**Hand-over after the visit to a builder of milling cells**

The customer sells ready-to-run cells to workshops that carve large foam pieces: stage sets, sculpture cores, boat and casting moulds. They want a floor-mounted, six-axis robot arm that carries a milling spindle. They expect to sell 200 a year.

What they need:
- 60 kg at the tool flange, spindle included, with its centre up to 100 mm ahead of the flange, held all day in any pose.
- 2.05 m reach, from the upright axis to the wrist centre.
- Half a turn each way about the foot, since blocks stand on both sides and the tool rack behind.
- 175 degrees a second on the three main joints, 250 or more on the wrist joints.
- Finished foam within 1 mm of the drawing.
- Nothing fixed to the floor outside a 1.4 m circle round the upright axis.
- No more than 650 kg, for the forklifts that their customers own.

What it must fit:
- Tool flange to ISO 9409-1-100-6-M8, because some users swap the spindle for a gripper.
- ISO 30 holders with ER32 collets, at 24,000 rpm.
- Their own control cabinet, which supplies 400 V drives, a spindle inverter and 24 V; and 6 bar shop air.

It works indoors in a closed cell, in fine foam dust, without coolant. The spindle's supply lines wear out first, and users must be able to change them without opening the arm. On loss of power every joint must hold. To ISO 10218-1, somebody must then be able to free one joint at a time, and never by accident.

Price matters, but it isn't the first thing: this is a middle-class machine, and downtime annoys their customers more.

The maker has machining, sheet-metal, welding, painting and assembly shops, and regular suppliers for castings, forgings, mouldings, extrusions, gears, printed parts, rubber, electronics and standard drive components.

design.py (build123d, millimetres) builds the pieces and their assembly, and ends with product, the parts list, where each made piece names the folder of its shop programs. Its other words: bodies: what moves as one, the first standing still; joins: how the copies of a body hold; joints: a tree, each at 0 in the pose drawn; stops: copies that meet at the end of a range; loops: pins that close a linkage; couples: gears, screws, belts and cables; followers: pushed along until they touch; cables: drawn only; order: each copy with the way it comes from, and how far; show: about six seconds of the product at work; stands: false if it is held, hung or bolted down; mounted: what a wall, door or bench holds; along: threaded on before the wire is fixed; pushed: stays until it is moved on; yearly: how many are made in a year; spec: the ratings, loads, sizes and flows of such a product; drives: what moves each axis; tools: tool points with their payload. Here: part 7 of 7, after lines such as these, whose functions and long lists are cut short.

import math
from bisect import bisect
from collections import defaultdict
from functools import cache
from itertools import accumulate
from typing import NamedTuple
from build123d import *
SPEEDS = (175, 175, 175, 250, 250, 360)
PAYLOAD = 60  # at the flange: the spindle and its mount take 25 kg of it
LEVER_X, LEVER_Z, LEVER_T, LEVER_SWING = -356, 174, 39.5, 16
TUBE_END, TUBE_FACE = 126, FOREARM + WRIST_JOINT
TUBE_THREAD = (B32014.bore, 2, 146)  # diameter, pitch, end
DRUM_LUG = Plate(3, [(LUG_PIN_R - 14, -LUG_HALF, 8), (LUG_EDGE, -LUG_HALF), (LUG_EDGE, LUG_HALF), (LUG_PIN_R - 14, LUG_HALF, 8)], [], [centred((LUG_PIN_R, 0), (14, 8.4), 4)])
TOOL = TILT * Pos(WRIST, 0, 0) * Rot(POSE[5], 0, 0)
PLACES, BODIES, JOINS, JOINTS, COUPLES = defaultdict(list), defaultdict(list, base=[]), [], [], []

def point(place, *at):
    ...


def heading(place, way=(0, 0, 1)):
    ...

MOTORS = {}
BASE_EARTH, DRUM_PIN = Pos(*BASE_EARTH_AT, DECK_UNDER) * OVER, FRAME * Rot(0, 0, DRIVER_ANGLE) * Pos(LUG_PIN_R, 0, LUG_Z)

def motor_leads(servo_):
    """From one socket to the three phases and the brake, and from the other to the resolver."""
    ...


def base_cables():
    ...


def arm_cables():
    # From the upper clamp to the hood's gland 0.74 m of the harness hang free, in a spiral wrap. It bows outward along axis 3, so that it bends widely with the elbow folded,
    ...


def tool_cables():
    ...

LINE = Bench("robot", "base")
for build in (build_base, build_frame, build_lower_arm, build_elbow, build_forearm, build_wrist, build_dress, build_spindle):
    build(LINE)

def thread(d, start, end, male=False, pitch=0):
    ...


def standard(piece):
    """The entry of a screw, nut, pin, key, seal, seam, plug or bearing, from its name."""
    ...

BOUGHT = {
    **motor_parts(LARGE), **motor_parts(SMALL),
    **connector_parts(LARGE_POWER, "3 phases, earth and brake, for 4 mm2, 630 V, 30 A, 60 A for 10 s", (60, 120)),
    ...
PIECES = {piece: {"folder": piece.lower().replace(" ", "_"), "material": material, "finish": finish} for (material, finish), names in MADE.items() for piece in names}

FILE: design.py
PIECES["Forearm tube"]["threads"] = [thread(TUBE_THREAD[0], (0, 0, TUBE_END), (0, 0, TUBE_THREAD[2] + 2), True, TUBE_THREAD[1])]
PIECES["Tube nut"]["threads"] = [thread(TUBE_THREAD[0], (0, 0, TUBE_END), (0, 0, TUBE_THREAD[2]), False, TUBE_THREAD[1])]
PIECES |= {piece: BOUGHT.get(piece) or standard(piece) for piece in PLACES if piece not in PIECES}
AXIS_TORQUES = ((1900, 4500), (3650, 7000), (1500, 3600), (200, 500), (200, 450), (105, 260))  # rated and peak, N m: what motor and gearing give, or what the reducer bears

product = {
    "name": "Six-axis foam milling arm",
    "yearly": 200,
    "pieces": PIECES,
    "bodies": dict(BODIES),
    "joins": JOINS,
    "joints": JOINTS,
    "couples": COUPLES,
    "loops": [{"between": ["drum", "frame"], "type": "slot", "at": point(DRUM_PIN, 0, 0, DRUM_LUG.thickness / 2), "axis": [0, 0, 1], "along": heading(DRUM_PIN, (1, 0, 0))}],
    "followers": [{"joint": "stop lever", "between": ["Stop lever-1", "Frame-1"], "pushed": True}],
    "stops": [{"joint": "stop lever", "at": way * LEVER_SWING, "between": [f"Stop damper-{k}", "Base-1"]} for k, way in ((1, 1), (2, -1))],
    "drives": [*({"joint": f"axis {axis}", "by": [MOTORS[axis].stator, MOTORS[axis].rotor], "rated": rated, "peak": peak, "speed": speed, "brake": True}
                 for axis, ((rated, peak), speed) in enumerate(zip(AXIS_TORQUES, SPEEDS), 1)),
               {"joint": "spindle", "by": ["Spindle stator-1", "Spindle shaft-1"], "rated": 4, "peak": 6, "speed": 144000},
               {"joint": "fan", "by": ["Spindle fan motor-1", "Spindle fan-1"], "rated": 0.02, "peak": 0.04, "speed": 18000}],
    "tools": [{"on": "Tool flange-1", "at": point(TOOL), "payload_kg": PAYLOAD}],
    # Rails, all from the cabinet, which is left out; each has its breaker or fuse there:
    #   drive outputs, 400 V, 21 A (42 A peak) to motors 1 to 3 and 3 A (9 A peak) to motors 4 to 6, at the power socket
    #   six brake outputs, 24 V, 4 A in all, at the power socket; each reaches its brake through the rest contact of a button on the connector plate
    #   release rail, 24 V, 4 A, at the release socket, from the cabinet's unswitched supply or any outside one; a pressed button lays its one brake on this rail
    #   signal supply, 24 V, 0.2 A, at the signal socket, for the measurement board, which excites the six resolvers and sends their angles 16000 times a second;
    #     with the supply off it counts the turns from its cell
    #   spindle inverter, 380 V, 12 A, at the round socket, and tool supply, 24 V, 2 A, at the tool socket, both on the tray. The tool socket's twelve pins:
    #     24 V, 0 V, four valves, and back to the cabinet's inputs the pressure switch, the thermal switch and the sensors for tool clamped, drawbar open and standstill
    # Interlocks: the inverter is enabled only while the tool is clamped, the drawbar isn't open, and thermal and pressure switch are closed;
    # the release valve's output passes the contact of a standstill monitor, which closes a second after the shaft's last pulse, and only with the inverter disabled.
    # Each motor has a power cable with its phases, earth and brake (4 mm2 for motors 1 to 3, 0.5 mm2 for the others) and a screened resolver cable from the board.
    # Those of axes 3 to 6 run in one harness as far as the hood, where they fan out unbroken.
    # Earth: the power socket to the connector plate and the base; the round socket to the inlet bracket, the tray, the elbow box and the spindle.
    # The stop circuit opens two contactors in the cabinet, ahead of the drives and the inverter, and drops the brake outputs, but not the release rail;
    # they stay open after a loss of supply. The inverter takes a lower top speed from the tool table for any longer cutter.
    # Air, 6 bar: inlet bracket, chain, box, regulator, valve island with its pressure switch, and three lines through the hose to the spindle.
    "cables": [*base_cables(), *arm_cables(), *(lead for motor in MOTORS.values() for lead in motor_leads(motor)), *tool_cables()],
    "order": LINE.steps,
    "show": [
        {"move": {"axis 1": -70, "axis 2": -25, "axis 3": 15, "axis 4": -35, "axis 5": -26, "axis 6": -36}, "seconds": 1.4},
        {"move": {"axis 1": 10, "axis 2": 5, "axis 3": -5, "axis 4": -35, "axis 5": -34, "axis 6": 30, "spindle": 1440, "fan": 720}, "seconds": 1.4},
        {"move": {"axis 1": 14, "axis 2": 16, "axis 3": 14, "axis 4": -20, "axis 5": -50, "axis 6": 45, "spindle": 2880, "fan": 1440}, "seconds": 1},
        {"move": {"axis 1": -4, "axis 2": 12, "axis 3": 10, "axis 4": 10, "axis 5": 12, "axis 6": 10, "spindle": 4320, "fan": 2160}, "seconds": 1.1},
        {"move": {"axis 1": 0, "axis 2": 0, "axis 3": 0, "axis 4": 0, "axis 5": 0, "axis 6": 0, "spindle": 5760, "fan": 2880}, "seconds": 1.1}],
    "stands": False,
    "mounted": ["Base-1"],  # on six anchors, in a closed cell whose door switch is part of the stop circuit
    "spec": {"grams": 505000}}
